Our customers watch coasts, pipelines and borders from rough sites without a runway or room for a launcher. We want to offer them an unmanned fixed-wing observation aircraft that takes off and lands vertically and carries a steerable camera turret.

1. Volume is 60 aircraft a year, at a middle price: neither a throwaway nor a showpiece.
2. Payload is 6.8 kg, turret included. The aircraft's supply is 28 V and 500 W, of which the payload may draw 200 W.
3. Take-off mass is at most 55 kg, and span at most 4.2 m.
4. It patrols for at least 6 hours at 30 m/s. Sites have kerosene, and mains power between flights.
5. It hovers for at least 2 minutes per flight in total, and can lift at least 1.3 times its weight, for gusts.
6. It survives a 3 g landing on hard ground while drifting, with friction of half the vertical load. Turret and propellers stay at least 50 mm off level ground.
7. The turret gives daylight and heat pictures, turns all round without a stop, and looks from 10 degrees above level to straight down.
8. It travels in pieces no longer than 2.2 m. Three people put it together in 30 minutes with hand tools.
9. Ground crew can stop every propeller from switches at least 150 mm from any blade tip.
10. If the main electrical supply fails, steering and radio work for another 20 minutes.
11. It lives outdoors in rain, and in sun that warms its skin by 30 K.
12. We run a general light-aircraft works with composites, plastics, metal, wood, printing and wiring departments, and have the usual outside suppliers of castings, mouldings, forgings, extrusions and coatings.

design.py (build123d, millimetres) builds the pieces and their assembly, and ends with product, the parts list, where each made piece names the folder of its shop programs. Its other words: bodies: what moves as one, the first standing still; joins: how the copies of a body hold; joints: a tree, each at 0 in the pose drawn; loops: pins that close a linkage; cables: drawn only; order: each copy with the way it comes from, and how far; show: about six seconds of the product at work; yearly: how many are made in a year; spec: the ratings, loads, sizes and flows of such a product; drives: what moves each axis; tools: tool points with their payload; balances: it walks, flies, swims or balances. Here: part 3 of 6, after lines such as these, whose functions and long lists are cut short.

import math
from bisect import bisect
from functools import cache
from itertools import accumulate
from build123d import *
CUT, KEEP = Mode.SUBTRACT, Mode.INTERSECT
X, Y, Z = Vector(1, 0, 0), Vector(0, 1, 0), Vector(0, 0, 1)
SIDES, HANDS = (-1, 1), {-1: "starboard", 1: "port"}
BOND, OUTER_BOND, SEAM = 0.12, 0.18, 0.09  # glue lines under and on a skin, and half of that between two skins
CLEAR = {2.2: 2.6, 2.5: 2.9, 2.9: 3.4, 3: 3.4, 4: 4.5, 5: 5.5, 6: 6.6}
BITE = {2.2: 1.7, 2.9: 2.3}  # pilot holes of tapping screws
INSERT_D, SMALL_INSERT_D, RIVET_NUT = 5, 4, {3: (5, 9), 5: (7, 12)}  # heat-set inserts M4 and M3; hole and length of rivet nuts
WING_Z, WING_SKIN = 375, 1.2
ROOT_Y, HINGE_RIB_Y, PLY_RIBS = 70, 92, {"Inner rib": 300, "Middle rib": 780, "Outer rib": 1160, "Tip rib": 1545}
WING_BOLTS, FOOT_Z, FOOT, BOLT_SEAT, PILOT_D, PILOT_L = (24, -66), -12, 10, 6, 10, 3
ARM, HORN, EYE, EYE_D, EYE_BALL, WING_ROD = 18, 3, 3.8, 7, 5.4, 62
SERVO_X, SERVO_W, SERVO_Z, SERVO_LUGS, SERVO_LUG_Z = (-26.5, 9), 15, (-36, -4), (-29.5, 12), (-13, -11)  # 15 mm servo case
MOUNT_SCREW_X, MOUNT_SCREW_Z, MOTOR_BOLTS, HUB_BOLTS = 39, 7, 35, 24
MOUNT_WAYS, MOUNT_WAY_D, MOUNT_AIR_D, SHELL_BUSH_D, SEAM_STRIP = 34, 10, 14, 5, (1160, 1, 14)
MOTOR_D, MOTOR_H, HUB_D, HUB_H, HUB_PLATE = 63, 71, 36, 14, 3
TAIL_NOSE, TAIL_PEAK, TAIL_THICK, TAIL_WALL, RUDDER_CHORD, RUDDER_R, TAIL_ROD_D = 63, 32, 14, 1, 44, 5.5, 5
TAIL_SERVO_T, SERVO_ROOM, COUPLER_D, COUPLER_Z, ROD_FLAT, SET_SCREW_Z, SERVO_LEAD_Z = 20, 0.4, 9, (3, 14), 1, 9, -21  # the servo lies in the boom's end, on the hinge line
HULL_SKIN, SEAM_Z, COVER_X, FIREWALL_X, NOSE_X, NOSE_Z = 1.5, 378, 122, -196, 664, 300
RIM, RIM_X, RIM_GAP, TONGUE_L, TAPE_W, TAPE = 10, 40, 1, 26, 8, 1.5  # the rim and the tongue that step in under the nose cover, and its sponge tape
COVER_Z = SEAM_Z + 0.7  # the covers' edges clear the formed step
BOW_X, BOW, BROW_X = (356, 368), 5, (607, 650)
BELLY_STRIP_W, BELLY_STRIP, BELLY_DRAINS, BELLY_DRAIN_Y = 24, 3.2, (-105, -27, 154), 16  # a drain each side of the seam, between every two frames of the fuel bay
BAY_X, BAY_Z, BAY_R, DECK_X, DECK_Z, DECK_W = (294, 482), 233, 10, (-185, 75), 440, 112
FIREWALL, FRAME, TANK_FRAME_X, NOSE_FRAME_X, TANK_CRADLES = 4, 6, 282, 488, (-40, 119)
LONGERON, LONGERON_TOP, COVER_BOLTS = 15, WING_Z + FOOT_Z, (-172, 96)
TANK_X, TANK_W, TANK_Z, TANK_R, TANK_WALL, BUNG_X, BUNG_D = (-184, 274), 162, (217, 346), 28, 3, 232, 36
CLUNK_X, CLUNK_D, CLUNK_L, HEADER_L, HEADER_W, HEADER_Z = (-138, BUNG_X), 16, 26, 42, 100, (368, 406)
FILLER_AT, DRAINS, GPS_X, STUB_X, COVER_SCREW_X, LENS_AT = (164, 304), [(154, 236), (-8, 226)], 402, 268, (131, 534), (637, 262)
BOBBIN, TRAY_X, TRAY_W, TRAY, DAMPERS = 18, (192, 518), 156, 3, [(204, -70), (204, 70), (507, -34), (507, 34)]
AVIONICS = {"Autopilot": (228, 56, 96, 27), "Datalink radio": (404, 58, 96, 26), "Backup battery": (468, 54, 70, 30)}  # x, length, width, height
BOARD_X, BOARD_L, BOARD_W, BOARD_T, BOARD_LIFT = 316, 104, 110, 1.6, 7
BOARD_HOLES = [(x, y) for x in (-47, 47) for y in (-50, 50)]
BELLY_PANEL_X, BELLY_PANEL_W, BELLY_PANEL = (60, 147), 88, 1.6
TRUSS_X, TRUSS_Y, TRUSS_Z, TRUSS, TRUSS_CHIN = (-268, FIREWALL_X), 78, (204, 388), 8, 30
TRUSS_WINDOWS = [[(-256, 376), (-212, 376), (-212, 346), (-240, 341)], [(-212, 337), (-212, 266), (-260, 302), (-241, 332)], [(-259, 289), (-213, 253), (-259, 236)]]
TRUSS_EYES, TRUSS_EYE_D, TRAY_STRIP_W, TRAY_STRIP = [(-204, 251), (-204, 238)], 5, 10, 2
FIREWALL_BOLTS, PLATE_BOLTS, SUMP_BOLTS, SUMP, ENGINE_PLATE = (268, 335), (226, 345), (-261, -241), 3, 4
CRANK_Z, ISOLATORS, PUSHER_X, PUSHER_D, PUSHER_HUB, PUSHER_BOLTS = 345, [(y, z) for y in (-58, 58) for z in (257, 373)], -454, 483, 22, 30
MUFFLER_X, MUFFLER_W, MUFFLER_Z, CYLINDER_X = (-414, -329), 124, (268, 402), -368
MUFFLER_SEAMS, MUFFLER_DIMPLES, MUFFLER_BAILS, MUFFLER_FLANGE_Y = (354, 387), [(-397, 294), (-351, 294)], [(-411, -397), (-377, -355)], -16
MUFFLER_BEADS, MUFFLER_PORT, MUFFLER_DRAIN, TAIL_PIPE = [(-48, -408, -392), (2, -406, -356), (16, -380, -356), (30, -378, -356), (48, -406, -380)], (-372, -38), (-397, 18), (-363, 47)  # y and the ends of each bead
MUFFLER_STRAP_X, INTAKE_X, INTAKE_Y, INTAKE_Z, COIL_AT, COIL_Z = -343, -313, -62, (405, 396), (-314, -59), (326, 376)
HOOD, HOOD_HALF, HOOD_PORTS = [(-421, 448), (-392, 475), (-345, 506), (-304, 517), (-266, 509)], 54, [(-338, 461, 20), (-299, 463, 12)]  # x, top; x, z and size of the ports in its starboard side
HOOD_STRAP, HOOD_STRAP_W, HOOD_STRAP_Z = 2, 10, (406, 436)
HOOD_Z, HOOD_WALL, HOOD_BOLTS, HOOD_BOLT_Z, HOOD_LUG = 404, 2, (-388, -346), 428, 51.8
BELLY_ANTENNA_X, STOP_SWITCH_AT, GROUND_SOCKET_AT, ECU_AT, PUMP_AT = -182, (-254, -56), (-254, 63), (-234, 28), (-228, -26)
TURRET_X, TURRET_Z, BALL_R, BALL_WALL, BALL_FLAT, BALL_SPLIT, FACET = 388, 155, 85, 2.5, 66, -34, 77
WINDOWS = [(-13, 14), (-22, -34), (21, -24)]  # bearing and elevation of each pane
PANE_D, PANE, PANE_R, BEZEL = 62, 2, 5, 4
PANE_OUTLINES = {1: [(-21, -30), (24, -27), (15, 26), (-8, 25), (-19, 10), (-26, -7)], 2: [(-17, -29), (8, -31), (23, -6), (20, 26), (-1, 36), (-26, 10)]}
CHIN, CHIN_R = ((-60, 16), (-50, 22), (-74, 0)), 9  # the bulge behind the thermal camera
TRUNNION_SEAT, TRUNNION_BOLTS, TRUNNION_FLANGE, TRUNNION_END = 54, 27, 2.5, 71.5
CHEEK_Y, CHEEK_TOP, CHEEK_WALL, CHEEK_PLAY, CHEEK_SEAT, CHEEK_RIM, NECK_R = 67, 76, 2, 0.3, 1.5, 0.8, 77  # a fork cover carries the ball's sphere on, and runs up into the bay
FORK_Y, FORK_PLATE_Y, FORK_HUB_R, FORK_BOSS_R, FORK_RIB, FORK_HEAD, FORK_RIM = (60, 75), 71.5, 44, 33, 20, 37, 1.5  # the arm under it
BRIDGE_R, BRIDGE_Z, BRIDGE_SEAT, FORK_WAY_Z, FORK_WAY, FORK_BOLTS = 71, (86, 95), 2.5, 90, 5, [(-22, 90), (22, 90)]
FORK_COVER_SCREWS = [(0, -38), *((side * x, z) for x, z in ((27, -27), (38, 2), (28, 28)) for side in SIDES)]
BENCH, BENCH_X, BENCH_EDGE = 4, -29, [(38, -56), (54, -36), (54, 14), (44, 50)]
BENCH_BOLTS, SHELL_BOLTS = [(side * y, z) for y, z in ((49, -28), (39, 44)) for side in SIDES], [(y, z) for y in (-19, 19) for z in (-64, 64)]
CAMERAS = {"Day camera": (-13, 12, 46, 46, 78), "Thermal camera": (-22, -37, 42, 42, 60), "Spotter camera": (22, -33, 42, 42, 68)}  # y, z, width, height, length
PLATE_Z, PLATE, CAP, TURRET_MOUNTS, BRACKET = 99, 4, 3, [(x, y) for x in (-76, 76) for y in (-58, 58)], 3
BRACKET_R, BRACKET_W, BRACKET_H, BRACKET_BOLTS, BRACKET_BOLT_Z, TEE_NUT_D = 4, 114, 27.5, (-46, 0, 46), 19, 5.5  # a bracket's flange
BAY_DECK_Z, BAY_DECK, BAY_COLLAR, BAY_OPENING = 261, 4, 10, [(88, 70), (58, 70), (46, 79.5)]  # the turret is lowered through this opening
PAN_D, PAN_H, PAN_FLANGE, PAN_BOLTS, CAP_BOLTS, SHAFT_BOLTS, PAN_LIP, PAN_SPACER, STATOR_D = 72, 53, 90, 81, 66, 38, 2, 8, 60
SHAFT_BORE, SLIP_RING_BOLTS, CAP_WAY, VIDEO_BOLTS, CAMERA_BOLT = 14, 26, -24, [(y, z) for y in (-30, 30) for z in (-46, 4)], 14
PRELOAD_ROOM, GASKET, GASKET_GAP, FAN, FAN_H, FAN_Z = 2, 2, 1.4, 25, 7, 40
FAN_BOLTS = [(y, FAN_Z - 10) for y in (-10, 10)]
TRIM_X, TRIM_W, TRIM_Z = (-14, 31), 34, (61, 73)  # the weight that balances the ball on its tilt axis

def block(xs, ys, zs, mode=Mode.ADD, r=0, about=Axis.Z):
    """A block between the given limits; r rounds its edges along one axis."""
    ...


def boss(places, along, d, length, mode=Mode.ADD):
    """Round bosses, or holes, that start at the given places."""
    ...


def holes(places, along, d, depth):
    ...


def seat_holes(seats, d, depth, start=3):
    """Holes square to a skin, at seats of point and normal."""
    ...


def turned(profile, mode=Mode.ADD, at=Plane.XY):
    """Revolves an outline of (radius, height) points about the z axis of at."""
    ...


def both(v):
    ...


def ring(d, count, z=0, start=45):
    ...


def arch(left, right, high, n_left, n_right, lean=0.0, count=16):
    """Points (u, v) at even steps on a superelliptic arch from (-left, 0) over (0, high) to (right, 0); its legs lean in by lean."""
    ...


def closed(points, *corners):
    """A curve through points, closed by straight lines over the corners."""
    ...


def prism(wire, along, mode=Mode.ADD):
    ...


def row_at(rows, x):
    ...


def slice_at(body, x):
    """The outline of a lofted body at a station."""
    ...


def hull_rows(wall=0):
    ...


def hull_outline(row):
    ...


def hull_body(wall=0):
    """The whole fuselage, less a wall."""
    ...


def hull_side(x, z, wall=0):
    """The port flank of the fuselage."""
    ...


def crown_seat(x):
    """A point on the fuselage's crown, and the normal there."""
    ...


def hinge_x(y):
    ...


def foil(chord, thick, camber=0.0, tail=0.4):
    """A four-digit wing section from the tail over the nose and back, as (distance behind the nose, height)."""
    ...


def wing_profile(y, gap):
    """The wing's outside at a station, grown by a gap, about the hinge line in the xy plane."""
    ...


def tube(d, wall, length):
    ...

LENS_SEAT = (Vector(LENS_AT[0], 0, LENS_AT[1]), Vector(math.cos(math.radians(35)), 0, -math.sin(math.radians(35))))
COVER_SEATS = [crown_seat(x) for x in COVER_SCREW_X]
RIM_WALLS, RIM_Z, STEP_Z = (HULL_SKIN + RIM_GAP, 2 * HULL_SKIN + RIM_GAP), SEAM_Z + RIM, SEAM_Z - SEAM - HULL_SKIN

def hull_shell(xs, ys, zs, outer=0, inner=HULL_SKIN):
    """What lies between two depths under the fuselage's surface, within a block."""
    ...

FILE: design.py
def make_belly_panel():
    """A doubler across the hull's seam, under the tank's front cradle."""
    with BuildPart() as part:
        block(BELLY_PANEL_X, both(BELLY_PANEL_W / 2), (190, 215), r=4)
        add(hull_body(-BOND - BELLY_PANEL), mode=KEEP)
        add(hull_body(-BOND), mode=CUT)
    return part.part


BELLY_STRIPS = {"Rear belly strip": (FIREWALL_X + FIREWALL, TANK_CRADLES[0]), "Middle belly strip": (TANK_CRADLES[0] + FRAME, TANK_CRADLES[1]), "Front belly strip": (TANK_CRADLES[1] + FRAME, TANK_FRAME_X),
                "Chin strip": (NOSE_FRAME_X + FRAME, LENS_AT[0] - 12)}
STRIP_WALLS = (HULL_SKIN + BOND, HULL_SKIN + BOND + BELLY_STRIP)


def make_belly_strip(rear, front):
    """From frame to frame, and on to the lens's boss, it gives the hull's seam a lap of 12 each side."""
    return hull_shell((rear + 0.2, front - 0.2), both(BELLY_STRIP_W / 2), (150, NOSE_Z), *STRIP_WALLS)


def make_brow_strip():
    """It laps the seam between the pitot's flange and the rim."""
    return hull_shell(BROW_X, both(BELLY_STRIP_W / 2), (NOSE_Z, STEP_Z), *STRIP_WALLS)


TAPE_X, TAPE_Z = COVER_X + TONGUE_L - 2 - TAPE_W, SEAM_Z + 1.5


def make_cover_gasket():
    """Inside the nose cover, all round; the rim and the wing cover's tongue squeeze it by a third."""
    shell = hull_shell((TAPE_X, NOSE_X), both(150), (TAPE_Z, 500), HULL_SKIN, HULL_SKIN + TAPE)
    with BuildPart() as part:
        add(shell)
        block((TAPE_X + TAPE_W, NOSE_X), both(150), (TAPE_Z + TAPE_W, 500), CUT)
    return part.part


def make_cover_bow():
    """Bonded across the nose cover, it holds the cover's sides in: its two tongues drop inside the rim."""
    half = min(hull_side(x, RIM_Z, RIM_WALLS[1])[1] for x in BOW_X) - 0.5
    with BuildPart() as part:
        add(hull_body(HULL_SKIN + BOND))
        block(BOW_X, both(150), (RIM_Z + 0.6, 500), KEEP)
        add(Solid.make_loft([hull_outline(row_at(hull_rows(HULL_SKIN + BOW), x)) for x in (BOW_X[0] - 1, BOW_X[1] + 1)], True), mode=CUT)
        for side in SIDES:
            corners = [(half, RIM_Z + 2), (half, RIM_Z - 4), (half - 2, RIM_Z - 8), (half - 4, RIM_Z - 8), (half - 4, RIM_Z + 8)]
            prism(Wire.make_polygon([(BOW_X[0], side * y, z) for y, z in corners]), X * (BOW_X[1] - BOW_X[0]))
    return part.part


def make_nose_cover():
    shell = hull_shell((COVER_X + 0.4, 700), both(150), (COVER_Z, 500))
    with BuildPart() as part:
        add(shell)
        seat_holes(COVER_SEATS, CLEAR[4], 5)
        seat_holes([crown_seat(x) for x in (GPS_X, STUB_X)], 8, 5)
    return part.part

COVER_BOLT_AT, COVER_BOLT_SEAT = [(x, y) for x in COVER_BOLTS for y in both(ROOT_Y)], LONGERON_TOP + 12


def rounded_rectangle(xs, half, r, z):
    wire = Wire.make_polygon([(xs[0], -half, z), (xs[1], -half, z), (xs[1], half, z), (xs[0], half, z)])
    return wire.fillet_2d(r, wire.vertices())


def make_wing_cover():
    """The saddle over the wing, with its raised deck and the tongue over which the nose cover laps."""
    def deck(wall):
        return Solid.make_loft([rounded_rectangle((DECK_X[0] - 6 + wall, DECK_X[1] + 8 - wall), DECK_W / 2 + 8 - wall, 20 - wall, 400),
                                rounded_rectangle((DECK_X[0] + 45 + wall, DECK_X[1] - wall), DECK_W / 2 - wall, 16 - wall, DECK_Z - wall)], True)
    with BuildPart() as solid:
        add(hull_body())
        block((FIREWALL_X, COVER_X - 0.3), both(150), (COVER_Z, 500), KEEP)
        add(deck(0))
    with BuildPart() as posts:
        boss([(*at, LONGERON_TOP) for at in COVER_BOLT_AT], Z, 12, 70)
        block((COVER_X - 12, COVER_X - 0.3), both(24), (408, 440))
        add(hull_body(0.7), mode=KEEP)
    with BuildPart() as lip:
        block((COVER_X - 6, TAPE_X - 0.5), both(24), (411, 440))
        add(hull_body(HULL_SKIN + 0.15), mode=KEEP)
    zs = (RIM_Z + 0.3, 500)
    tongue = [hull_shell((COVER_X - 4, COVER_X - 0.3), both(150), zs, 0.7, RIM_WALLS[1] - 0.7), hull_shell((COVER_X - 4, COVER_X + TONGUE_L), both(150), zs, *RIM_WALLS)]
    with BuildPart() as part:
        add(solid.part)
        add(hull_body(HULL_SKIN), mode=CUT)
        add(deck(2), mode=CUT)
        add(posts.part)
        for shell in (*tongue, lip.part):
            add(shell)
        prism(Plane((hinge_x(80), 150, WING_Z), X, -Y) * wing_profile(70, 0.9), -Y * 300, CUT)
        holes([(*at, LONGERON_TOP) for at in COVER_BOLT_AT], Z, CLEAR[4], 12)
        holes([(*at, COVER_BOLT_SEAT) for at in COVER_BOLT_AT], Z, 8.4, 70)
        seat_holes(COVER_SEATS[:1], INSERT_D, 13)
    return part.part


def frame_sketch(x, top):
    """The room in the hull at a station, up to a height: y across, z up."""
    outline = slice_at(hull_body(HULL_SKIN + BOND), x)
    with BuildSketch() as sketch:
        add(Face(Plane((x, 0, 0), Y, X).to_local_coords(outline)))
        with Locations((0, top + 100)):
            Rectangle(300, 200, mode=CUT)
    return sketch.sketch


LONGERON_ENDS = [(y, LONGERON_TOP - LONGERON / 2) for y in both(ROOT_Y)]
FIREWALL_BOLT_AT = [(y, z) for y in both(TRUSS_Y) for z in FIREWALL_BOLTS]
BRACKET_Z = TURRET_Z + PLATE_Z - BOBBIN - BRACKET
BRACKET_BOLT_AT = [(y, BRACKET_Z + BRACKET_BOLT_Z) for y in BRACKET_BOLTS]
HEADER_BOLTS = [(y, sum(HEADER_Z) / 2) for y in both(HEADER_W / 2 + 5)]
LOOM_WAYS = [(y, LONGERON_TOP - 8) for y in both(24)]


def make_firewall():
    with BuildPart() as part:
        extrude(frame_sketch(FIREWALL_X, 408), FIREWALL, Z)
        holes(LONGERON_ENDS + FIREWALL_BOLT_AT, Z, CLEAR[4], FIREWALL)
        holes(LOOM_WAYS, Z, 20, FIREWALL)
        holes(HEADER_BOLTS, Z, 3, FIREWALL)
    return part.part


def make_bay_frame(x):
    """The frames behind and ahead of the turret's bay."""
    with BuildPart() as part:
        extrude(frame_sketch(x + FRAME * (1 if x > TURRET_X else 0.6), LONGERON_TOP + 8 * (x < TURRET_X)), FRAME, Z)
        holes(BRACKET_BOLT_AT, Z, TEE_NUT_D, FRAME)
        if x < TURRET_X:
            holes(LONGERON_ENDS, Z, CLEAR[4], FRAME)
        else:
            block(both(38), (BAY_DECK_Z + 14, NOSE_Z + 24), (0, FRAME), CUT, 20)
    return part.part


def bay_opening(grow=0.0):
    corners = [(a * (x + grow), b * (y + grow)) for a, b in ((1, 1), (-1, 1), (-1, -1), (1, -1)) for x, y in BAY_OPENING[::a * b]]
    wire = Wire.make_polygon(corners)
    return Face(wire.fillet_2d(8, wire.vertices()))


def make_bay_deck():
    """The roof of the turret's bay, bonded and sealed to the hull and both frames."""
    outline = section(hull_body(HULL_SKIN + BOND), Plane.XY.offset(BAY_DECK_Z), mode=Mode.PRIVATE).face()
    with BuildPart() as part:
        extrude(Pos(-TURRET_X, 0, -BAY_DECK_Z) * outline, BAY_DECK, Z)
        block((TANK_FRAME_X + FRAME + 0.1 - TURRET_X, NOSE_FRAME_X - 0.1 - TURRET_X), both(150), (0, BAY_DECK), KEEP)
        extrude(bay_opening(), BAY_DECK, Z, mode=CUT)
    return part.part


def make_bay_collar():
    """Closed-cell sponge, stretched over the pan housing's flange: it plugs the deck's opening, and leaves the dampers free."""
    with BuildPart() as part:
        extrude(bay_opening(0.8), BAY_COLLAR, Z)
        holes([(0, 0, 0)], Z, PAN_FLANGE - 2.5, BAY_COLLAR)
        holes(TURRET_MOUNTS, Z, 9, BAY_COLLAR)
    return part.part


def tank_body(wall):
    """Two drafted halves with round edges, parted at half height."""
    middle, half = sum(TANK_Z) / 2, (TANK_Z[1] - TANK_Z[0]) / 2 - wall
    with BuildPart() as part:
        with BuildSketch(Plane((sum(TANK_X) / 2, 0, middle))):
            RectangleRounded(TANK_X[1] - TANK_X[0] - 2 * wall, TANK_W - 2 * wall, TANK_R + 6 - wall)
        extrude(amount=half, taper=2)
        fillet(part.edges().group_by(Axis.Z)[-1], TANK_R - wall)
        mirror(about=Plane.XY.offset(middle))
    return part.part


def make_tank():  # 8.1 litres, for 7.8 of fuel
    with BuildPart() as part:
        add(tank_body(0))
        add(tank_body(TANK_WALL), mode=CUT)
        holes([(BUNG_X, 0, TANK_Z[1])], -Z, BUNG_D, 10)
    return part.part


def make_tank_cradle(x):
    with BuildPart() as part:
        extrude(frame_sketch(x, TANK_Z[1] - 6), FRAME, Z)
        block(both(TANK_W / 2 + 1), (TANK_Z[0] - 1, 400), (0, FRAME), CUT, TANK_R + 2)
    return part.part


LONGERON_X = (FIREWALL_X + FIREWALL, TANK_FRAME_X)
LONGERON_TAPS = [*((x, 6) for x in WING_BOLTS), *((x, 4) for x in (*COVER_BOLTS, DAMPERS[0][0]))]


def make_longeron():
    with BuildPart() as part:
        block(LONGERON_X, both(LONGERON / 2), both(LONGERON / 2))
        for x, m in LONGERON_TAPS:
            holes([(x, 0, -LONGERON / 2)], Z, m, LONGERON)
        for x, way in zip(LONGERON_X, (X, -X)):
            holes([(x, 0, 0)], way, 4, 14)
    return part.part


def make_nose_shelf():
    """On the nose frame: it carries the tray's front dampers and the post for the nose cover's screw."""
    x = NOSE_FRAME_X + FRAME
    with BuildPart() as part:
        block((x, x + 24), both(44), (LONGERON_TOP - 14, LONGERON_TOP))
        block((x, x + 4), both(44), (LONGERON_TOP - 34, LONGERON_TOP))
        prism(Wire.make_polygon([(u, -8, z) for u, z in ((x, 329), (x + 8, 329), (x + 46, 368), (x + 48, 440), (x + 28, 440), (x + 28, LONGERON_TOP), (x, LONGERON_TOP))]), Y * 16)
        add(hull_body(HULL_SKIN + 0.15), mode=KEEP)
        holes([(*at, LONGERON_TOP) for at in DAMPERS[2:]], -Z, INSERT_D, 14)
        seat_holes(COVER_SEATS[1:], INSERT_D, 13)
    return part.part


def lugs(length, width):
    """Where the screws of a boxed unit stand."""
    return [(x, y) for x in (both(length / 2 - 8) if length > 52 else (0,)) for y in both(width / 2 + 4.5)]


AVIONICS_BOLTS = [(x + u, v) for x, length, width, _ in AVIONICS.values() for u, v in lugs(length, width)]
BOARD_BOLTS = [(BOARD_X + x, y) for x, y in BOARD_HOLES]


def make_avionics_tray():
    half = TRAY_W / 2
    with BuildPart() as part:
        with BuildSketch() as sketch:
            edge = [(TRAY_X[0], half), (216, half), (240, 62), (440, 62), (TRAY_X[1], 43)]
            Polygon(*[(x, -y) for x, y in edge], *edge[::-1], align=None)
            fillet(sketch.vertices(), 8)
            with Locations((BOARD_X, 0)):
                RectangleRounded(70, 74, 10, mode=CUT)
            with Locations(*[(x, 0) for x, *_ in AVIONICS.values()]):
                SlotOverall(56, 26, rotation=90, mode=CUT)
        extrude(amount=TRAY)
        holes(DAMPERS, Z, CLEAR[4], TRAY)
        holes(AVIONICS_BOLTS, Z, 3, TRAY)
        holes(BOARD_BOLTS, Z, 4.2, TRAY)
    return part.part


def make_power_board():
    with BuildPart() as part:
        with BuildSketch():
            Rectangle(BOARD_L, BOARD_W)
        extrude(amount=BOARD_T)
        holes(BOARD_HOLES, Z, 3.2, BOARD_T)
    return part.part


LENS_OUT = 9


def make_lens_boss():
    point, out = LENS_SEAT
    with BuildPart() as part:
        turned([(0, -20), (13, -20), (13, LENS_OUT - 3), (11, LENS_OUT), (0, LENS_OUT)], at=Plane(point, z_dir=out))
        add(hull_body(-BOND), mode=CUT)
        holes([point + out * LENS_OUT], -out, 14.2, 30)
    return part.part


PITOT = [(0, -14), (5.5, -14), (5.5, 0), (12.5, 0), (12.5, 0.6), (7, 4.5), (2.5, 6), (2.5, 33), (2.1, 35), (0, 35)]


def make_pitot():
    with BuildPart() as part:
        turned(PITOT)
        holes([(0, 0, -14)], Z, 4, 18)
        holes([(0, 0, 0)], Z, 3.2, 40)
    return part.part


def truss_holes():
    """The tapped holes in the edges of an engine truss: place and direction."""
    return [((x, z, TRUSS / 2), way) for x, zs, way in ((TRUSS_X[1], FIREWALL_BOLTS, -X), (TRUSS_X[0], PLATE_BOLTS, X)) for z in zs] + [((x, TRUSS_Z[0], TRUSS / 2), Y) for x in SUMP_BOLTS]


def make_engine_truss():
    with BuildPart() as part:
        with BuildSketch() as sketch:
            Polygon((TRUSS_X[0], TRUSS_Z[0]), (TRUSS_X[1] - TRUSS_CHIN, TRUSS_Z[0]), (TRUSS_X[1], TRUSS_Z[0] + TRUSS_CHIN), (TRUSS_X[1], TRUSS_Z[1] - 8),
                    (TRUSS_X[1] - 10, TRUSS_Z[1]), (TRUSS_X[0], TRUSS_Z[1]), align=None)
            for corners in TRUSS_WINDOWS:
                wire = Wire.make_polygon(corners)
                add(Face(wire.fillet_2d(4, wire.vertices())), mode=CUT)
        extrude(amount=TRUSS, dir=Z)
        for at, way in truss_holes():
            holes([at], way, 4, 12)
        holes(TRUSS_EYES, Z, TRUSS_EYE_D, TRUSS)
    return part.part


PLATE_BOLT_AT = [(y, z) for y in both(TRUSS_Y) for z in PLATE_BOLTS]


def make_engine_plate():
    with BuildPart() as part:
        block(both(TRUSS_Y + TRUSS / 2 + 2), (TRUSS_Z[0] + 12, TRUSS_Z[1]), (0, ENGINE_PLATE), r=8)
        block(both(44), (240, 368), (0, ENGINE_PLATE), CUT, 20)
        holes(ISOLATORS, Z, CLEAR[5], ENGINE_PLATE)
        holes(PLATE_BOLT_AT, Z, CLEAR[4], ENGINE_PLATE)
    return part.part


ENGINE_UNITS = {"Engine controller": (ECU_AT, 50, 44, 62), "Fuel pump": (PUMP_AT, 30, 26, 56)}
SUMP_BOLT_AT = [(x, y) for x in SUMP_BOLTS for y in both(TRUSS_Y)]
UNIT_BOLTS = [(x + u, y + v) for (x, y), length, width, _ in ENGINE_UNITS.values() for u, v in lugs(length, width)]
ANTENNA_BOLTS, COAX_HOLE = [(BELLY_ANTENNA_X, y) for y in both(15)], (-206, -10)


def make_engine_tray():
    half = TRUSS_Y + TRUSS / 2 + 2
    with BuildPart() as part:
        with BuildSketch() as sketch:
            edge = [(TRUSS_X[0], half), (FIREWALL_X - TRUSS_CHIN - 4, half), (FIREWALL_X - 2, 44), (BELLY_ANTENNA_X + 20, 22)]
            Polygon(*[(x, -y) for x, y in edge], *edge[::-1], align=None)
            fillet(sketch.vertices(), 6)
        extrude(amount=SUMP)
        holes(SUMP_BOLT_AT, Z, CLEAR[4], SUMP)
        holes(UNIT_BOLTS + ANTENNA_BOLTS, Z, 3, SUMP)
        holes([STOP_SWITCH_AT], Z, 6.3, SUMP)
        holes([GROUND_SOCKET_AT], Z, 10.3, SUMP)
        holes([COAX_HOLE], Z, 6, SUMP)
    return part.part


def make_tray_strip():
    """Under each truss, it spreads the load of the tray's two screws."""
    with BuildPart() as part:
        block((TRUSS_X[0], SUMP_BOLTS[1] + 9), both(TRAY_STRIP_W / 2), (0, TRAY_STRIP), r=3)
        holes([(x, 0) for x in SUMP_BOLTS], Z, CLEAR[4], TRAY_STRIP)
    return part.part


HOOD_BOLT_AT = [(Vector(x, s * (HOOD_HALF + 0.1), HOOD_BOLT_Z), Y * s) for x in HOOD_BOLTS for s in SIDES]
HOOD_CHIN = [(-330, HOOD_Z - 1), (-260, HOOD_Z - 1), (-260, 452), (-292, 423), (-322, 415)]  # what is cut away under the mouth
HOOD_PORT_AT = [((Vector(x, -HOOD_HALF, z), -Y), d) for x, z, d in HOOD_PORTS]


def hood_body(wall):
    """The hood's outside, or the room in it, which runs out at both ends."""
    rows = [(x + wall * (k == len(HOOD) - 1) - wall * (k == 0), top - (1.2 if k else 2.2) * wall) for k, (x, top) in enumerate(HOOD)]
    return Solid.make_loft([closed([(x, u, HOOD_Z - wall + v) for u, v in arch(HOOD_HALF - wall, HOOD_HALF - wall, top - HOOD_Z + wall, 7, 7, count=24)]) for x, top in rows])


def hood_chin():
    return Solid.extrude(Face(Wire.make_polygon([(x, -70, z) for x, z in HOOD_CHIN])), Y * 140)


def make_hood():
    """The scoop that leads air through the cylinder's fins."""
    with BuildPart() as part:
        add(hood_body(0))
        add([hood_body(HOOD_WALL), hood_chin()], mode=CUT)
        seat_holes(HOOD_BOLT_AT, CLEAR[4], 4)
        for seat, d in HOOD_PORT_AT:
            seat_holes([seat], d, 5)
    return part.part


def make_hood_strap():
    """It spreads a screw's load on the hood's thin wall."""
    with BuildPart() as part:
        block(both(HOOD_STRAP_W / 2), [z - HOOD_BOLT_Z for z in HOOD_STRAP_Z], (0, HOOD_STRAP), r=3)
        holes([(0, 0, 0)], Z, CLEAR[4], HOOD_STRAP)
    return part.part


def make_hub_plate(d, bolts, m):
    with BuildPart() as part:
        boss([(0, 0, 0)], Z, d, HUB_PLATE)
        holes(ring(bolts, 4), Z, CLEAR[m], HUB_PLATE)
        holes([(0, 0, 0)], Z, 10.2, HUB_PLATE)
    return part.part


# ======================================================================== Turret
BRACKET_REACH, BRACKET_BEND = NOSE_FRAME_X - TURRET_X, BRACKET_R + BRACKET


def make_bay_bracket():
    """A crescent across one end of the bay, whose flange is bent up and bolted through the frame."""
    start, half = BRACKET_REACH - BRACKET_BEND, BRACKET_W / 2
    with BuildPart() as part:
        with BuildSketch():
            Polygon((58, -68), (82, -68), (start, -half), (start, half), (82, 68), (58, 68), align=None)
            Circle(BALL_R + 2.5, mode=CUT)
        extrude(amount=BRACKET)
        revolve(Face(Wire.make_rect(BRACKET_W, BRACKET, Plane((start, 0, BRACKET / 2), Y, X))), Axis((start, 0, BRACKET_BEND), -Y), 90)
        block((BRACKET_REACH - BRACKET, BRACKET_REACH), both(half), (BRACKET_BEND, BRACKET_H))
        fillet(part.edges().filter_by(Axis.X).group_by(Axis.Z)[-1], 5)
        holes(TURRET_MOUNTS[2:], Z, CLEAR[4], BRACKET)
        holes([(BRACKET_REACH, y, BRACKET_BOLT_Z) for y in BRACKET_BOLTS], -X, CLEAR[4], BRACKET)
    return part.part


def make_turret_plate():
    with BuildPart() as part:
        block(both(86), both(68), (0, PLATE), r=10)
        holes([(0, 0, 0)], Z, 54, PLATE)
        holes([(x, 0, 0) for x in both(66)], Z, 28, PLATE)
        holes(TURRET_MOUNTS, Z, CLEAR[4], PLATE)
        holes(ring(PAN_BOLTS, 4), Z, 4, PLATE)
    return part.part


PAN_Z = PLATE_Z + PLATE
PAN_BEARINGS = (PAN_Z + PAN_LIP, PAN_Z + PAN_LIP + 7 + PAN_SPACER)  # two 6805 bearings, 25 x 37 x 7
STATOR_Z = PAN_BEARINGS[1] + 8
CLIP_Z, SHAFT_TOP = STATOR_Z + 17, STATOR_Z + 21
PAN_SEAT, TRUNNION_D = 25.01, 15.01  # m5 seats of the inner rings
PAN_OUTSIDE = [(PAN_FLANGE / 2, 0), (PAN_FLANGE / 2, 4), (PAN_D / 2, 4), (PAN_D / 2, PAN_H - 0.5), (PAN_D / 2 - 0.5, PAN_H)]
PAN_INSIDE = [(STATOR_D / 2 + 0.52, PAN_H), (STATOR_D / 2 + 0.02, PAN_H - 0.5), (STATOR_D / 2 + 0.02, STATOR_Z - PAN_Z), (19, STATOR_Z - PAN_Z), (18.51, STATOR_Z - PAN_Z - 0.5), (18.51, PAN_LIP), (16.5, PAN_LIP), (16.5, 0)]
PAN_SHAFT = [(9.5, -3), (10, -2.5), (10, 0), (24, 0), (24, 4.5), (14.25, 4.5), (14.25, PAN_BEARINGS[0] - BRIDGE_Z[1]),
             (PAN_SEAT / 2, PAN_BEARINGS[0] - BRIDGE_Z[1]), (PAN_SEAT / 2, SHAFT_TOP - BRIDGE_Z[1] - 0.5), (12, SHAFT_TOP - BRIDGE_Z[1])]
CLIP_GROOVE = (23.9, CLIP_Z - BRIDGE_Z[1], 1.3)  # DIN 471, 25 x 1.2


def make_pan_housing():
    with BuildPart() as part:
        turned(PAN_OUTSIDE + PAN_INSIDE)
        holes(ring(PAN_BOLTS, 4), Z, CLEAR[4], 4)
        holes(ring(CAP_BOLTS, 4, PAN_H), -Z, 3, 9)
    return part.part


def make_pan_shaft():
    d, z, wide = CLIP_GROOVE
    with BuildPart() as part:
        turned([(SHAFT_BORE / 2, PAN_SHAFT[0][1]), *PAN_SHAFT, (SHAFT_BORE / 2, PAN_SHAFT[-1][1])])
        turned([(d / 2, z), (14, z), (14, z + wide), (d / 2, z + wide)], CUT)
        holes(ring(SHAFT_BOLTS, 4), Z, 3, 4.5)
    return part.part


SPACERS = {"Outer spacer": (36.9, 33, PAN_SPACER - PRELOAD_ROOM), "Inner spacer": (28.5, 25.1, PAN_SPACER)}


def make_spacer(outside, bore, length):
    return tube(outside, (outside - bore) / 2, length)


def make_pan_cap():
    with BuildPart() as part:
        boss([(0, 0, 0)], Z, PAN_D + 2, CAP)
        holes([(0, 0, 0)], Z, 16, CAP)
        holes([(CAP_WAY, 0, 0)], Z, 6, CAP)
        holes(ring(CAP_BOLTS, 4), Z, CLEAR[3], CAP)
        holes(ring(SLIP_RING_BOLTS, 2, start=90), Z, 3, CAP)
    return part.part


FORK_WAY_ZS = [FORK_WAY_Z + z for z in both(FORK_WAY / 2)]


def make_fork_bridge():
    with BuildPart() as part:
        boss([(0, 0, BRIDGE_Z[0])], Z, 2 * BRIDGE_R, BRIDGE_Z[1] - BRIDGE_Z[0])
        block(both(100), both(FORK_Y[0]), BRIDGE_Z, KEEP)
        holes([(0, 0, FORK_WAY_ZS[0])], Z, 20.2, 12)
        block(both(6), both(70), FORK_WAY_ZS, CUT, 2, Axis.Y)
        holes(ring(SHAFT_BOLTS, 4, BRIDGE_Z[0]), Z, CLEAR[3], 12)
        holes(ring(SHAFT_BOLTS, 4, BRIDGE_Z[0]), Z, 6.4, BRIDGE_SEAT)
        for side in SIDES:
            holes([(x, side * FORK_Y[0], z) for x, z in FORK_BOLTS], -Y * side, BITE[2.9], 14)
    return part.part


def fork_body(wall=0):
    """What turns about the pan axis, less a wall: the ball's sphere, which narrows above its equator into a neck."""
    with BuildPart() as part:
        with BuildSketch(Plane.XZ):
            with BuildLine():
                globe = RadiusArc((0, wall - BALL_R), (BALL_R - wall, 0), wall - BALL_R)
                neck = TangentArc(globe @ 1, (NECK_R - wall, BRIDGE_Z[1]), tangent=(0, 1))
                Polyline(neck @ 1, (0, BRIDGE_Z[1]), globe @ 0)
            make_face()
        revolve(axis=Axis.Z)
    return part.part


def cheek_prism(wall, rim):
    """A cheek's outline, drawn through along the tilt axis: it leaves the cheek's edge a square rim."""
    outline = (fork_body(wall) & Face.make_rect(4 * BALL_R, 4 * BALL_R, Plane((0, CHEEK_Y + rim, 0), X, -Y))).face()
    return Solid.extrude(outline.translate(-Y * 10), Y * 30)


def fork_core(play, out):
    """A fork arm's plate, with the boss round its motor and the rib over its cables, which reach as far as out."""
    with BuildPart() as part:
        block(both(BALL_R), (CHEEK_Y - play, FORK_PLATE_Y), (-BALL_R, BRIDGE_Z[1]))
        add(cheek_prism(CHEEK_WALL + CHEEK_PLAY - play, FORK_RIM), mode=KEEP)
        boss([(0, CHEEK_Y, 0)], Y, 2 * (FORK_BOSS_R + play), out - CHEEK_Y)
        block(both(FORK_RIB + play), (CHEEK_Y, out), (0, BRIDGE_Z[1]))
    return part.part


TILT_SEAT = 24.04  # for a bonded 6802 bearing, 15 x 24 x 5


def make_fork_arm():
    """It lies under its cover; its hub reaches into the ball's side."""
    with BuildPart() as part:
        block(both(FORK_HEAD), (FORK_Y[0], CHEEK_Y), (FORK_HUB_R, BRIDGE_Z[1]))
        Sphere(BALL_R + 1.5, mode=CUT)
        block(both(FORK_HEAD), FORK_Y, (CHEEK_TOP + 1, BRIDGE_Z[1]))
        add(fork_core(0, FORK_Y[1]))
        boss([(0, FORK_Y[0], 0)], Y, 2 * FORK_HUB_R, CHEEK_Y - FORK_Y[0])
        add(fork_body(CHEEK_WALL + CHEEK_PLAY), mode=KEEP)
        holes([(0, FORK_Y[0], 0)], Y, TILT_SEAT, 5)
        holes([(0, FORK_Y[0], 0)], Y, 21.5, 15)
        holes([(0, FORK_Y[0] + 6.5, 0)], Y, STATOR_D + 0.2, 10)
        block(both(6), (CHEEK_Y + 1.5, FORK_Y[1] + 1), (20, CHEEK_TOP - 1), CUT)
        block(both(6), (FORK_Y[0] + 2, FORK_Y[1] - 2.5), (CHEEK_TOP - 3, FORK_WAY_ZS[1]), CUT)
        block(both(6), (FORK_Y[0], FORK_Y[1] - 2.5), FORK_WAY_ZS, CUT)
        holes([(x, FORK_Y[0], z) for x, z in FORK_BOLTS], Y, CLEAR[2.9], 15)
        holes([(x, FORK_Y[0] + 8, z) for x, z in FORK_BOLTS], Y, 6.2, 10)
        holes([(x, FORK_PLATE_Y, z) for x, z in FORK_COVER_SCREWS], -Y, BITE[2.2], 8)
    return part.part


def make_fork_cover():
    """The cheek of the fork, flush with the ball."""
    with BuildPart() as room:
        add(fork_core(CHEEK_PLAY, BALL_R))
        add(fork_body(CHEEK_WALL), mode=KEEP)
    with BuildPart() as part:
        add(fork_body())
        block(both(BALL_R), (CHEEK_Y, BALL_R + 1), (-BALL_R, CHEEK_TOP), KEEP)
        add(cheek_prism(0, CHEEK_RIM), mode=KEEP)
        add(room.part, mode=CUT)
        holes([(x, FORK_PLATE_Y, z) for x, z in FORK_COVER_SCREWS], Y, CLEAR[2.2], 10)
        holes([(x, FORK_PLATE_Y + CHEEK_SEAT, z) for x, z in FORK_COVER_SCREWS], Y, 4.6, 10)
    return part.part


TRUNNION = [(7, -6), (7.45, -5.5), (7.45, 0), (18, 0), (18, TRUNNION_FLANGE), (8.7, TRUNNION_FLANGE), (8.7, FORK_Y[0] - TRUNNION_SEAT), (TRUNNION_D / 2, FORK_Y[0] - TRUNNION_SEAT),
            (TRUNNION_D / 2, TRUNNION_END - TRUNNION_SEAT - 0.5), (7, TRUNNION_END - TRUNNION_SEAT)]


def make_trunnion():
    with BuildPart() as part:
        turned([(4, TRUNNION[0][1]), *TRUNNION, (4, TRUNNION[-1][1])])
        holes(ring(TRUNNION_BOLTS, 4), Z, CLEAR[2.2], TRUNNION_FLANGE)
    return part.part


def facet(k, out=FACET):
    """The flat in which pane k lies: x points to port, y up."""
    bearing, elevation = map(math.radians, WINDOWS[k])
    normal = Vector(math.cos(elevation) * math.cos(bearing), math.cos(elevation) * math.sin(bearing), math.sin(elevation))
    return Plane(normal * out, Y - normal * normal.Y, normal)


def pane_sketch(k, grow=0.0):
    with BuildSketch() as sketch:
        if k:
            Polygon(*PANE_OUTLINES[k], align=None)
            fillet(sketch.vertices(), PANE_R)
            if grow:
                offset(amount=grow)
        else:
            Circle(PANE_D / 2 + grow)
    return sketch.sketch


@cache
def ball(wall=0):
    """The ball with its chin, its three flats and a recess in each side, less a wall."""
    bezels = [facet(k, FACET + 1) * pane_sketch(k, BEZEL) for k in range(3) if not wall]
    with BuildPart() as chin:
        block(*((low + wall, high - wall) for low, high in CHIN))
        fillet(chin.edges(), CHIN_R - wall)
    with BuildPart() as part:
        Sphere(BALL_R - wall, rotation=(0, 0, 180))
        add(chin.part)
        for k, bezel in enumerate(bezels):
            extrude(bezel, 14, -facet(k).z_dir)
        block(both(100), both(BALL_FLAT - wall), both(100), KEEP)
        for side in SIDES:
            holes([(0, side * (FORK_Y[0] - 1 - wall), 0)], Y * side, 2 * (FORK_HUB_R + 1 + wall), 20)
        for k in range(3):
            add(Solid.make_cylinder(60, 40, facet(k, FACET - 1.6 * wall)), mode=CUT)
    return part.part


def shell_lugs(xs):
    for y, z in SHELL_BOLTS:
        block(xs, (y - 4.5, y + 4.5), (z - math.copysign(4.5, z), z + math.copysign(9 if z > 0 else 15, z)))


def make_ball_front():
    with BuildPart() as fittings:
        shell_lugs((BALL_SPLIT, BALL_SPLIT + 13))
        for y, z in BENCH_BOLTS:
            block((BENCH_X + BENCH, BENCH_X + BENCH + 14), (y - math.copysign(4, y), y + math.copysign(19, y)), (z - 4, z + 4))
        for side in SIDES:
            boss([(0, side * 46, 0)], Y * side, 46, FORK_Y[0] - 48)
        block(TRIM_X, both(TRIM_W / 2), (TRIM_Z[1] + BOND, BALL_R))
        add(ball(1), mode=KEEP)
    with BuildPart() as part:
        add(ball())
        add(ball(BALL_WALL), mode=CUT)
        add(fittings.part)
        block((BALL_SPLIT, 100), both(100), both(100), KEEP)
        for k in range(3):
            extrude(facet(k) * pane_sketch(k, 0.2), PANE + 0.1, -facet(k).z_dir, mode=CUT)
            extrude(facet(k) * pane_sketch(k, -2), 8, -facet(k).z_dir, mode=CUT)
        for side in SIDES:
            holes([(0, side * TRUNNION_SEAT, 0)], Y * side, 38, 10)
            holes([(0, side * 44, 0)], Y * side, 15.1, 12)
            holes([(x, side * 45, z) for x, z, _ in ring(TRUNNION_BOLTS, 4)], Y * side, BITE[2.2], 12)
        holes([(BALL_SPLIT, y, z) for y, z in SHELL_BOLTS], X, BITE[2.9], 11)
        holes([(BENCH_X + BENCH, y, z) for y, z in BENCH_BOLTS], X, BITE[2.9], 11)
    return part.part


def make_trim_weight():
    with BuildPart() as part:
        block(TRIM_X, both(TRIM_W / 2), TRIM_Z)
    return part.part


def split_face(wall):
    """The ball's section at its split, less a wall: y across, z up."""
    return Face(Plane((BALL_SPLIT, 0, 0), Y, X).to_local_coords(slice_at(ball(wall), BALL_SPLIT)))


def make_ball_gasket():
    """Closed-cell sponge, squeezed by 30%: it takes up the scatter of the two printed rims."""
    outside, inside = split_face(0.1), split_face(BALL_WALL + 0.8)
    with BuildPart() as part:
        extrude(outside, GASKET, Z)
        extrude(inside, GASKET, Z, mode=CUT)
    return part.part


def make_ball_rear():
    """Its lugs meet those of the front, and leave the gasket its gap."""
    gap = Plane((BALL_SPLIT, 0, 0), Y, X) * (Face(Wire.make_rect(200, 200)) - split_face(BALL_WALL + 1))
    with BuildPart() as fittings:
        shell_lugs((BALL_SPLIT - 24, BALL_SPLIT))
        add(ball(1), mode=KEEP)
    with BuildPart() as part:
        add(ball())
        add(ball(BALL_WALL), mode=CUT)
        add(fittings.part)
        block((-100, BALL_SPLIT), both(100), both(100), KEEP)
        extrude(gap, GASKET_GAP, -X, mode=CUT)
        holes([(BALL_SPLIT, y, z) for y, z in SHELL_BOLTS], -X, CLEAR[2.9], 5)
        holes([(BALL_SPLIT - 4, y, z) for y, z in SHELL_BOLTS], -X, 6.2, 40)
    return part.part


CAMERA_BOLTS = [(y + u, z) for y, z, *_ in CAMERAS.values() for u in both(CAMERA_BOLT)]


def make_optical_bench():
    with BuildPart() as part:
        with BuildSketch() as sketch:
            Polygon(*BENCH_EDGE, *((-y, z) for y, z in BENCH_EDGE[::-1]), align=None)
            fillet(sketch.vertices(), 5)
        extrude(amount=BENCH)
        holes(CAMERA_BOLTS + BENCH_BOLTS, Z, CLEAR[3], BENCH)
        holes(VIDEO_BOLTS + FAN_BOLTS, Z, 3, BENCH)
        for side in SIDES:
            block((side * 36, side * 60), (0, 8), (0, BENCH), CUT)
    return part.part


# ======================================================================== Bought parts
HEADS = {"ISO4762": {2.5: (4.5, 2.5), 3: (5.5, 3), 4: (7, 4), 5: (8.5, 5), 6: (10, 6)}, "ISO7380": {3: (5.7, 1.65), 4: (7.6, 2.2), 5: (9.5, 2.75), 6: (10.5, 3.3)}, "TAPPING": {2.2: (4.2, 1.8), 2.9: (5.5, 2.4)}}


def make_screw(name):
    kind, size = name.split()
    d, length = map(float, size.lstrip("M").split("x"))
    across, high = HEADS[kind][d]
    head = [(across / 2, 0.9 * high), (0.45 * across, high)] if kind == "ISO4762" else [(across / 2, 0.2 * high), (0.41 * across, 0.62 * high), (0.22 * across, high)]
    tip = [(0.1 * d, -length), (d / 2, 0.8 * d - length)] if kind == "TAPPING" else [(0.38 * d, -length), (d / 2, 0.12 * d - length)]
    with BuildPart() as part:
        turned([(0, -length), *tip, (d / 2, 0), (across / 2, 0), *head, (0, high)])
        with BuildSketch(Plane.XY.offset(high)):
            RegularPolygon(d * (0.45 if kind == "ISO4762" else 0.33), 6)
        extrude(amount=-0.55 * high, mode=CUT)
    return part.part


def make_ring(outside, bore, high):
    return tube(outside, (outside - bore) / 2, high)


def make_thin_nut(d, flats):
    with BuildPart() as part:
        with BuildSketch():
            RegularPolygon(flats / 2, 6, major_radius=False)
        extrude(amount=1.6)
        holes([(0, 0, 0)], Z, d, 1.6)
    return part.part


def make_circlip():
    with BuildPart() as part:
        boss([(-0.6, 0, 0)], Z, 28.7, 1.2)
        boss([(14.2, y, 0) for y in both(3.4)], Z, 4.4, 1.2)
        holes([(0, 0, 0)], Z, CLIP_GROOVE[0], 1.2)
        holes([(14.3, y, 0) for y in both(3.4)], Z, 2, 1.2)
        block((0, 20), both(1.1), (0, 1.2), CUT)
    return part.part

def make_lock_nut():
    with BuildPart() as part:
        with BuildSketch():
            RegularPolygon(3.5, 6, major_radius=False)
        extrude(amount=3.2)
        turned([(0, 3.2), (3.3, 3.2), (2.8, 5), (0, 5)])
        holes([(0, 0, 0)], Z, 4, 5)
    return part.part


def make_bobbin(d, m):
    """A rubber mount with a stud below and a thread above."""
    with BuildPart() as part:
        turned([(0, -10), (m / 2, -10), (m / 2, 0), (d / 2, 0), (d / 2, 2), (d / 2 - 1.5, BOBBIN / 2), (d / 2, BOBBIN - 2), (d / 2, BOBBIN), (0, BOBBIN)])
        holes([(0, 0, BOBBIN)], -Z, m, 8)
    return part.part


def make_servo_case():
    with BuildPart() as part:
        block(SERVO_X, both(SERVO_W / 2), SERVO_Z, r=1.5)
        block((SERVO_LUGS[0] - 3, SERVO_LUGS[1] + 3), both(SERVO_W / 2), SERVO_LUG_Z, r=1.5)
        holes([(x, 0, SERVO_LUG_Z[0]) for x in SERVO_LUGS], Z, CLEAR[2.5], 2)
        holes([(0, 0, SERVO_Z[1])], -Z, 6.1, 10)
    return part.part


def make_servo_coupler():
    """A servo's output with a socket for a shaft with a flat."""
    with BuildPart() as socket:
        boss([(0, 0, COUPLER_Z[0])], Z, TAIL_ROD_D + 0.06, COUPLER_Z[1])
        block(both(TAIL_ROD_D), (-TAIL_ROD_D, ROD_FLAT - TAIL_ROD_D / 2 - 0.1), (0, 20), CUT)
    with BuildPart() as part:
        turned([(0, SERVO_Z[1] - 9.95), (3, SERVO_Z[1] - 9.95), (3, SERVO_Z[1] + 1), (COUPLER_D / 2, SERVO_Z[1] + 1), (COUPLER_D / 2, COUPLER_Z[1] - 0.5), (COUPLER_D / 2 - 0.5, COUPLER_Z[1]), (0, COUPLER_Z[1])])
        add(socket.part, mode=CUT)
        holes([(0, 0, SET_SCREW_Z)], -Y, 3, COUPLER_D)
    return part.part


def make_set_screw(d, length):
    with BuildPart() as part:
        turned([(0, -length), (0.38 * d, -length), (d / 2, 0.12 * d - length), (d / 2, 0), (0, 0)])
        with BuildSketch():
            RegularPolygon(0.29 * d, 6)
        extrude(amount=-0.4 * length, mode=CUT)
    return part.part


def make_servo_arm():
    with BuildPart() as part:
        prism(Wire.make_polygon([(-4.2, 0, -HORN / 2), (4.2, 0, -HORN / 2), (3.2, ARM, -HORN / 2), (-3.2, ARM, -HORN / 2)]), Z * HORN)
        boss([(0, 0, -HORN / 2)], Z, 9, HORN)
        boss([(0, ARM, -HORN / 2)], Z, EYE_D, HORN)
        boss([(0, 0, SERVO_Z[1] - 9.95)], Z, 6, 9.95 - SERVO_Z[1])
        holes([(0, ARM, -HORN / 2)], Z, 2.5, HORN)
    return part.part


def make_pushrod(length):
    with BuildPart() as part:
        boss([(x, 0, -1.5) for x in (0, length)], Z, EYE_D, 3)
        boss([(2, 0, 0)], X, 2.8, length - 4)
        with Locations((0, 0), (length, 0)):
            Sphere(EYE_BALL / 2 + 0.03, mode=CUT)
    return part.part


def make_rod_end_ball():
    with BuildPart() as part:
        Sphere(EYE_BALL / 2)
        block(both(EYE_BALL), both(EYE_BALL), both(EYE / 2), KEEP)
        holes([(0, 0, -EYE)], Z, 2.55, 2 * EYE)
    return part.part


def make_grommet(hole, wall, bore):
    lip = hole / 2 + 1.5
    with BuildPart() as part:
        turned([(bore / 2, -1.5), (lip - 1, -1.5), (lip, 0), (hole / 2, 0), (hole / 2, wall), (lip, wall), (lip - 1, wall + 1.5), (bore / 2, wall + 1.5)])
    return part.part


def make_motor_stator():
    with BuildPart() as part:
        turned([(5.05, 0), (MOTOR_D / 2, 0), (MOTOR_D / 2, 7), (12, 9), (12, 12), (26.5, 12), (26.5, 48), (5.05, 48)])
        holes(ring(MOTOR_BOLTS, 4), Z, 4, 7.5)
        holes(ring(MOUNT_WAYS, 4, start=0), Z, 9, 11)
        holes(ring(44, 12, 12, 15), Z, 5, 36)
    return part.part


def make_motor_bell():
    with BuildPart() as part:
        turned([(0, -2), (6.5, -2), (6.5, -0.05), (5, -0.05), (5, 48.05), (8, 48.05), (8, 52), (27.2, 52), (27.2, 9), (MOTOR_D / 2, 9), (MOTOR_D / 2, 54), (28, 57), (HUB_D / 2, 59), (HUB_D / 2, MOTOR_H),
                (5, MOTOR_H), (5, MOTOR_H + HUB_H + HUB_PLATE), (0, MOTOR_H + HUB_H + HUB_PLATE)])
        holes(ring(45, 8, 50), Z, 7.5, 10)
        holes(ring(HUB_BOLTS, 4, MOTOR_H), -Z, 4, 11)
    return part.part


BLADE = [(0.035, 0.48, 0.42), (0.12, 0.62, 0.24), (0.25, 0.95, 0.12), (0.4, 1, 0.09), (0.6, 0.86, 0.08), (0.8, 0.62, 0.08), (0.93, 0.42, 0.08), (1, 0.2, 0.1)]  # shares: radius, chord, thickness


def make_propeller(d, pitch, chord, camber, hub_d, hub_h, bolts, m, turn):
    """Two blades along x that thrust toward +z when they turn anticlockwise (1) or clockwise (-1)."""
    wires = []
    for r, wide, thick in BLADE:
        twist, c = min(math.atan(pitch / (math.pi * d * r)), 2.6 * r), wide * chord
        wires.append(closed([(r * d / 2, turn * ((w := 0.42 * c - u) * math.cos(twist) - v * math.sin(twist)), hub_h / 2 + w * math.sin(twist) + v * math.cos(twist)) for u, v in foil(c, thick * c, camber * c, 0.3)]))
    with BuildPart() as part:
        boss([(0, 0, 0)], Z, hub_d, hub_h)
        add([(blade := Solid.make_loft(wires)), blade.rotate(Axis.Z, 180)])
        holes([(0, 0, 0)], Z, 10.05, hub_h)
        holes(ring(bolts, 4), Z, m + 0.2, hub_h)
    return part.part


ENGINE_X = TRUSS_X[0] - ENGINE_PLATE - BOBBIN


def make_engine():
    """Back plate, generator, crankcase, and the upright cylinder with its fins and plug."""
    with BuildPart() as part:
        block((ENGINE_X - 6, ENGINE_X), both(70), (245, 385), r=12, about=Axis.X)
        boss([(ENGINE_X, y, z) for y, z in ISOLATORS], -X, 16, 14)
        turned([(0, 6), (50, 6), (50, 30), (38, 36), (38, 118), (24, 134), (20, 150), (0, 150)], at=Plane((ENGINE_X, 0, CRANK_Z), z_dir=-X))
        for x in range(9, 28, 5):
            turned([(47, x), (51, x), (51, x + 2), (47, x + 2)], CUT, Plane((ENGINE_X, 0, CRANK_Z), z_dir=-X))
        boss([(CYLINDER_X, 0, CRANK_Z)], Z, 50, 120)
        for z in range(414, 452, 6):
            boss([(CYLINDER_X, 0, z)], Z, 80, 1.6)
        block((HOOD_BOLTS[0] - 6, HOOD_BOLTS[1] + 6), both(HOOD_LUG), (HOOD_BOLT_Z - 5, HOOD_BOLT_Z + 5))
        turned([(0, 0), (8, 0), (8, 8), (5.5, 8), (5.5, 21), (0, 21)], at=Plane((CYLINDER_X + 13, 0, CRANK_Z + 120)))
        holes([(ENGINE_X, y, z) for y, z in ISOLATORS], -X, 5, 12)
        holes([(ENGINE_X - 150, 0, CRANK_Z)], X, 20.1, 100)
        for point, out in HOOD_BOLT_AT:
            holes([point], -out, 4, 12)
    return part.part


def make_crankshaft():
    with BuildPart() as part:
        gap = ENGINE_X - 150 - PUSHER_X
        turned([(0, -gap - 99.9), (10, -gap - 99.9), (10, 1 - gap), (24, 1 - gap), (24, 0), (5, 0), (5, PUSHER_HUB + HUB_PLATE), (0, PUSHER_HUB + HUB_PLATE)])
        holes(ring(PUSHER_BOLTS, 4), -Z, 5, 12)
    return part.part


def hexagon(place, flats, high):
    """The head of a bolt, a plug or a union."""
    prism(place * Wire.make_polygon(ring(flats / math.cos(math.pi / 6), 6)), place.z_dir * high)


def make_muffler():
    """Two polished cans beside the crankcase and a pan under it, with their seams, beads, plugs, wire bails and tail pipe."""
    half, (rear, front), (floor, top) = MUFFLER_W / 2, MUFFLER_X, MUFFLER_Z
    under = lambda x, y, down=0: Plane((x, y, floor - down), X, -Z)
    with BuildPart() as part:
        block(MUFFLER_X, both(half), MUFFLER_Z)
        fillet(part.edges(), 4)
        block((rear - 1, front + 1), both(41), (CRANK_Z - 41, top + 20), CUT, 10, Axis.X)
        for side in SIDES:
            block((CYLINDER_X - 9, CYLINDER_X + 9), (side * 25, side * 42), (top - 17, top - 2))
            for z in MUFFLER_SEAMS:
                block((rear + 4, front - 4), (side * (half - 1), side * (half + 1.2)), (z, z + 2.5))
            for x, z in MUFFLER_DIMPLES:
                block((x - 9, x + 9), (side * (half - 1.2), side * (half + 1)), (z - 2, z + 2), CUT, 1.9, Axis.Y)
            for a, b in MUFFLER_BAILS:
                block((a, b), (side * 56, side * 58.5), (top - 5, top + 12), r=4.5, about=Axis.Y)
                block((a + 2.5, b - 2.5), (side * 55, side * 60), (top + 1, top + 9.5), CUT, 2, Axis.Y)
        block((rear + 4, front - 4), (MUFFLER_FLANGE_Y - 1, MUFFLER_FLANGE_Y + 1), (floor - 5, floor + 5), r=3, about=Axis.Y)
        for y, a, b in MUFFLER_BEADS:
            block((a, b), (y - 3, y + 3), (floor - 3, floor + 1), r=2.9)
        block((MUFFLER_STRAP_X - 6, MUFFLER_STRAP_X + 6), (MUFFLER_FLANGE_Y + 5, half - 5), (floor - 2.5, floor + 1), r=4)
        for y in (-2, 24, 49):
            hexagon(under(MUFFLER_STRAP_X, y, 2.5), 8, 3.5)
        turned([(9, -1), (13, -1), (13, 2.5), (12, 3.5), (10, 3.5), (9, 2.5)], at=under(*MUFFLER_PORT))
        hexagon(under(*MUFFLER_PORT), 10, 5)
        turned([(0, -1), (8, -1), (8, 2), (0, 2)], at=under(*MUFFLER_DRAIN))
        hexagon(under(*MUFFLER_DRAIN, 2), 10, 5)
        turned([(0, -1), (11.5, -1), (11.5, 3), (9, 3), (9, 16), (10.5, 19), (0, 19)], at=under(*TAIL_PIPE))
        holes([(*TAIL_PIPE, floor + 10)], -Z, 16, 30)
    return part.part


def make_throttle_body():
    """The throttle on the generator: its servo lies to port; to starboard, the intake with its bell mouth, and the lever and spring bracket of its butterfly."""
    inner, mouth = Vector(INTAKE_X, -16, INTAKE_Z[0]), Vector(INTAKE_X, INTAKE_Y, INTAKE_Z[1])
    intake, length = Plane(inner, X, mouth - inner), (mouth - inner).length
    with BuildPart() as part:
        block((INTAKE_X - 12, INTAKE_X + 14), both(18), (CRANK_Z + 50, 416), r=4)
        turned([(0, 0), (9, 0), (9, length - 12), (11, length - 12), (11, length - 8), (9, length - 8), (9, length - 5), (12.5, length), (0, length)], at=intake)
        block((INTAKE_X - 14, INTAKE_X - 7), (INTAKE_Y - 1, INTAKE_Y + 5), (COIL_Z[1] + 1, INTAKE_Z[1]), r=2.5, about=Axis.Y)
        prism(Wire.make_polygon([(INTAKE_X + 6, INTAKE_Y, 394), (-286, INTAKE_Y, 392), (-286, INTAKE_Y, 388), (INTAKE_X + 6, INTAKE_Y, 387)]), Y * 3)
        hexagon(Plane((-288, INTAKE_Y + 3, 390), X, -Y), 6, 6)
        turned([(0, length - 20), (6.5, length - 20), (6.5, length - 4), (10, length + 0.5), (10, length + 4), (0, length + 4)], CUT, intake)
        block((-320, -300), (18, 48), (398, 414), r=2, about=Axis.Y)
    return part.part


def make_ignition_coil():
    """A potted can with a collar, on a foot against the generator."""
    high = COIL_Z[1] - COIL_Z[0]
    with BuildPart() as part:
        turned([(0, -9), (2.5, -9), (2.5, 0), (6, 0), (7.5, 2), (7.5, high - 10), (8.5, high - 10), (8.5, high - 6), (7.5, high - 6), (7.5, high - 2), (5, high), (0, high)], at=Plane((*COIL_AT, COIL_Z[0])))
        hexagon(Plane((*COIL_AT, COIL_Z[0] - 6)), 9, 4)
        block((COIL_AT[0] - 5, COIL_AT[0] + 5), (COIL_AT[1], -50), (CRANK_Z - 6, CRANK_Z + 6))
    return part.part


def make_unit(length, width, high):
    """A boxed unit with cooling ribs and screw lugs."""
    with BuildPart() as part:
        block(both(length / 2), both(width / 2), (0, high), r=4)
        for k in range(-3, 4, 2):
            block(both(length / 2), (k * width / 10 - 1.5, k * width / 10 + 1.5), (high - 2.5, high), CUT)
        for x, y in lugs(length, width):
            block((x - 5, x + 5), (y / 2, y + math.copysign(4, y)), (0, 2.5), r=2)
        holes(lugs(length, width), Z, CLEAR[3], 2.5)
    return part.part
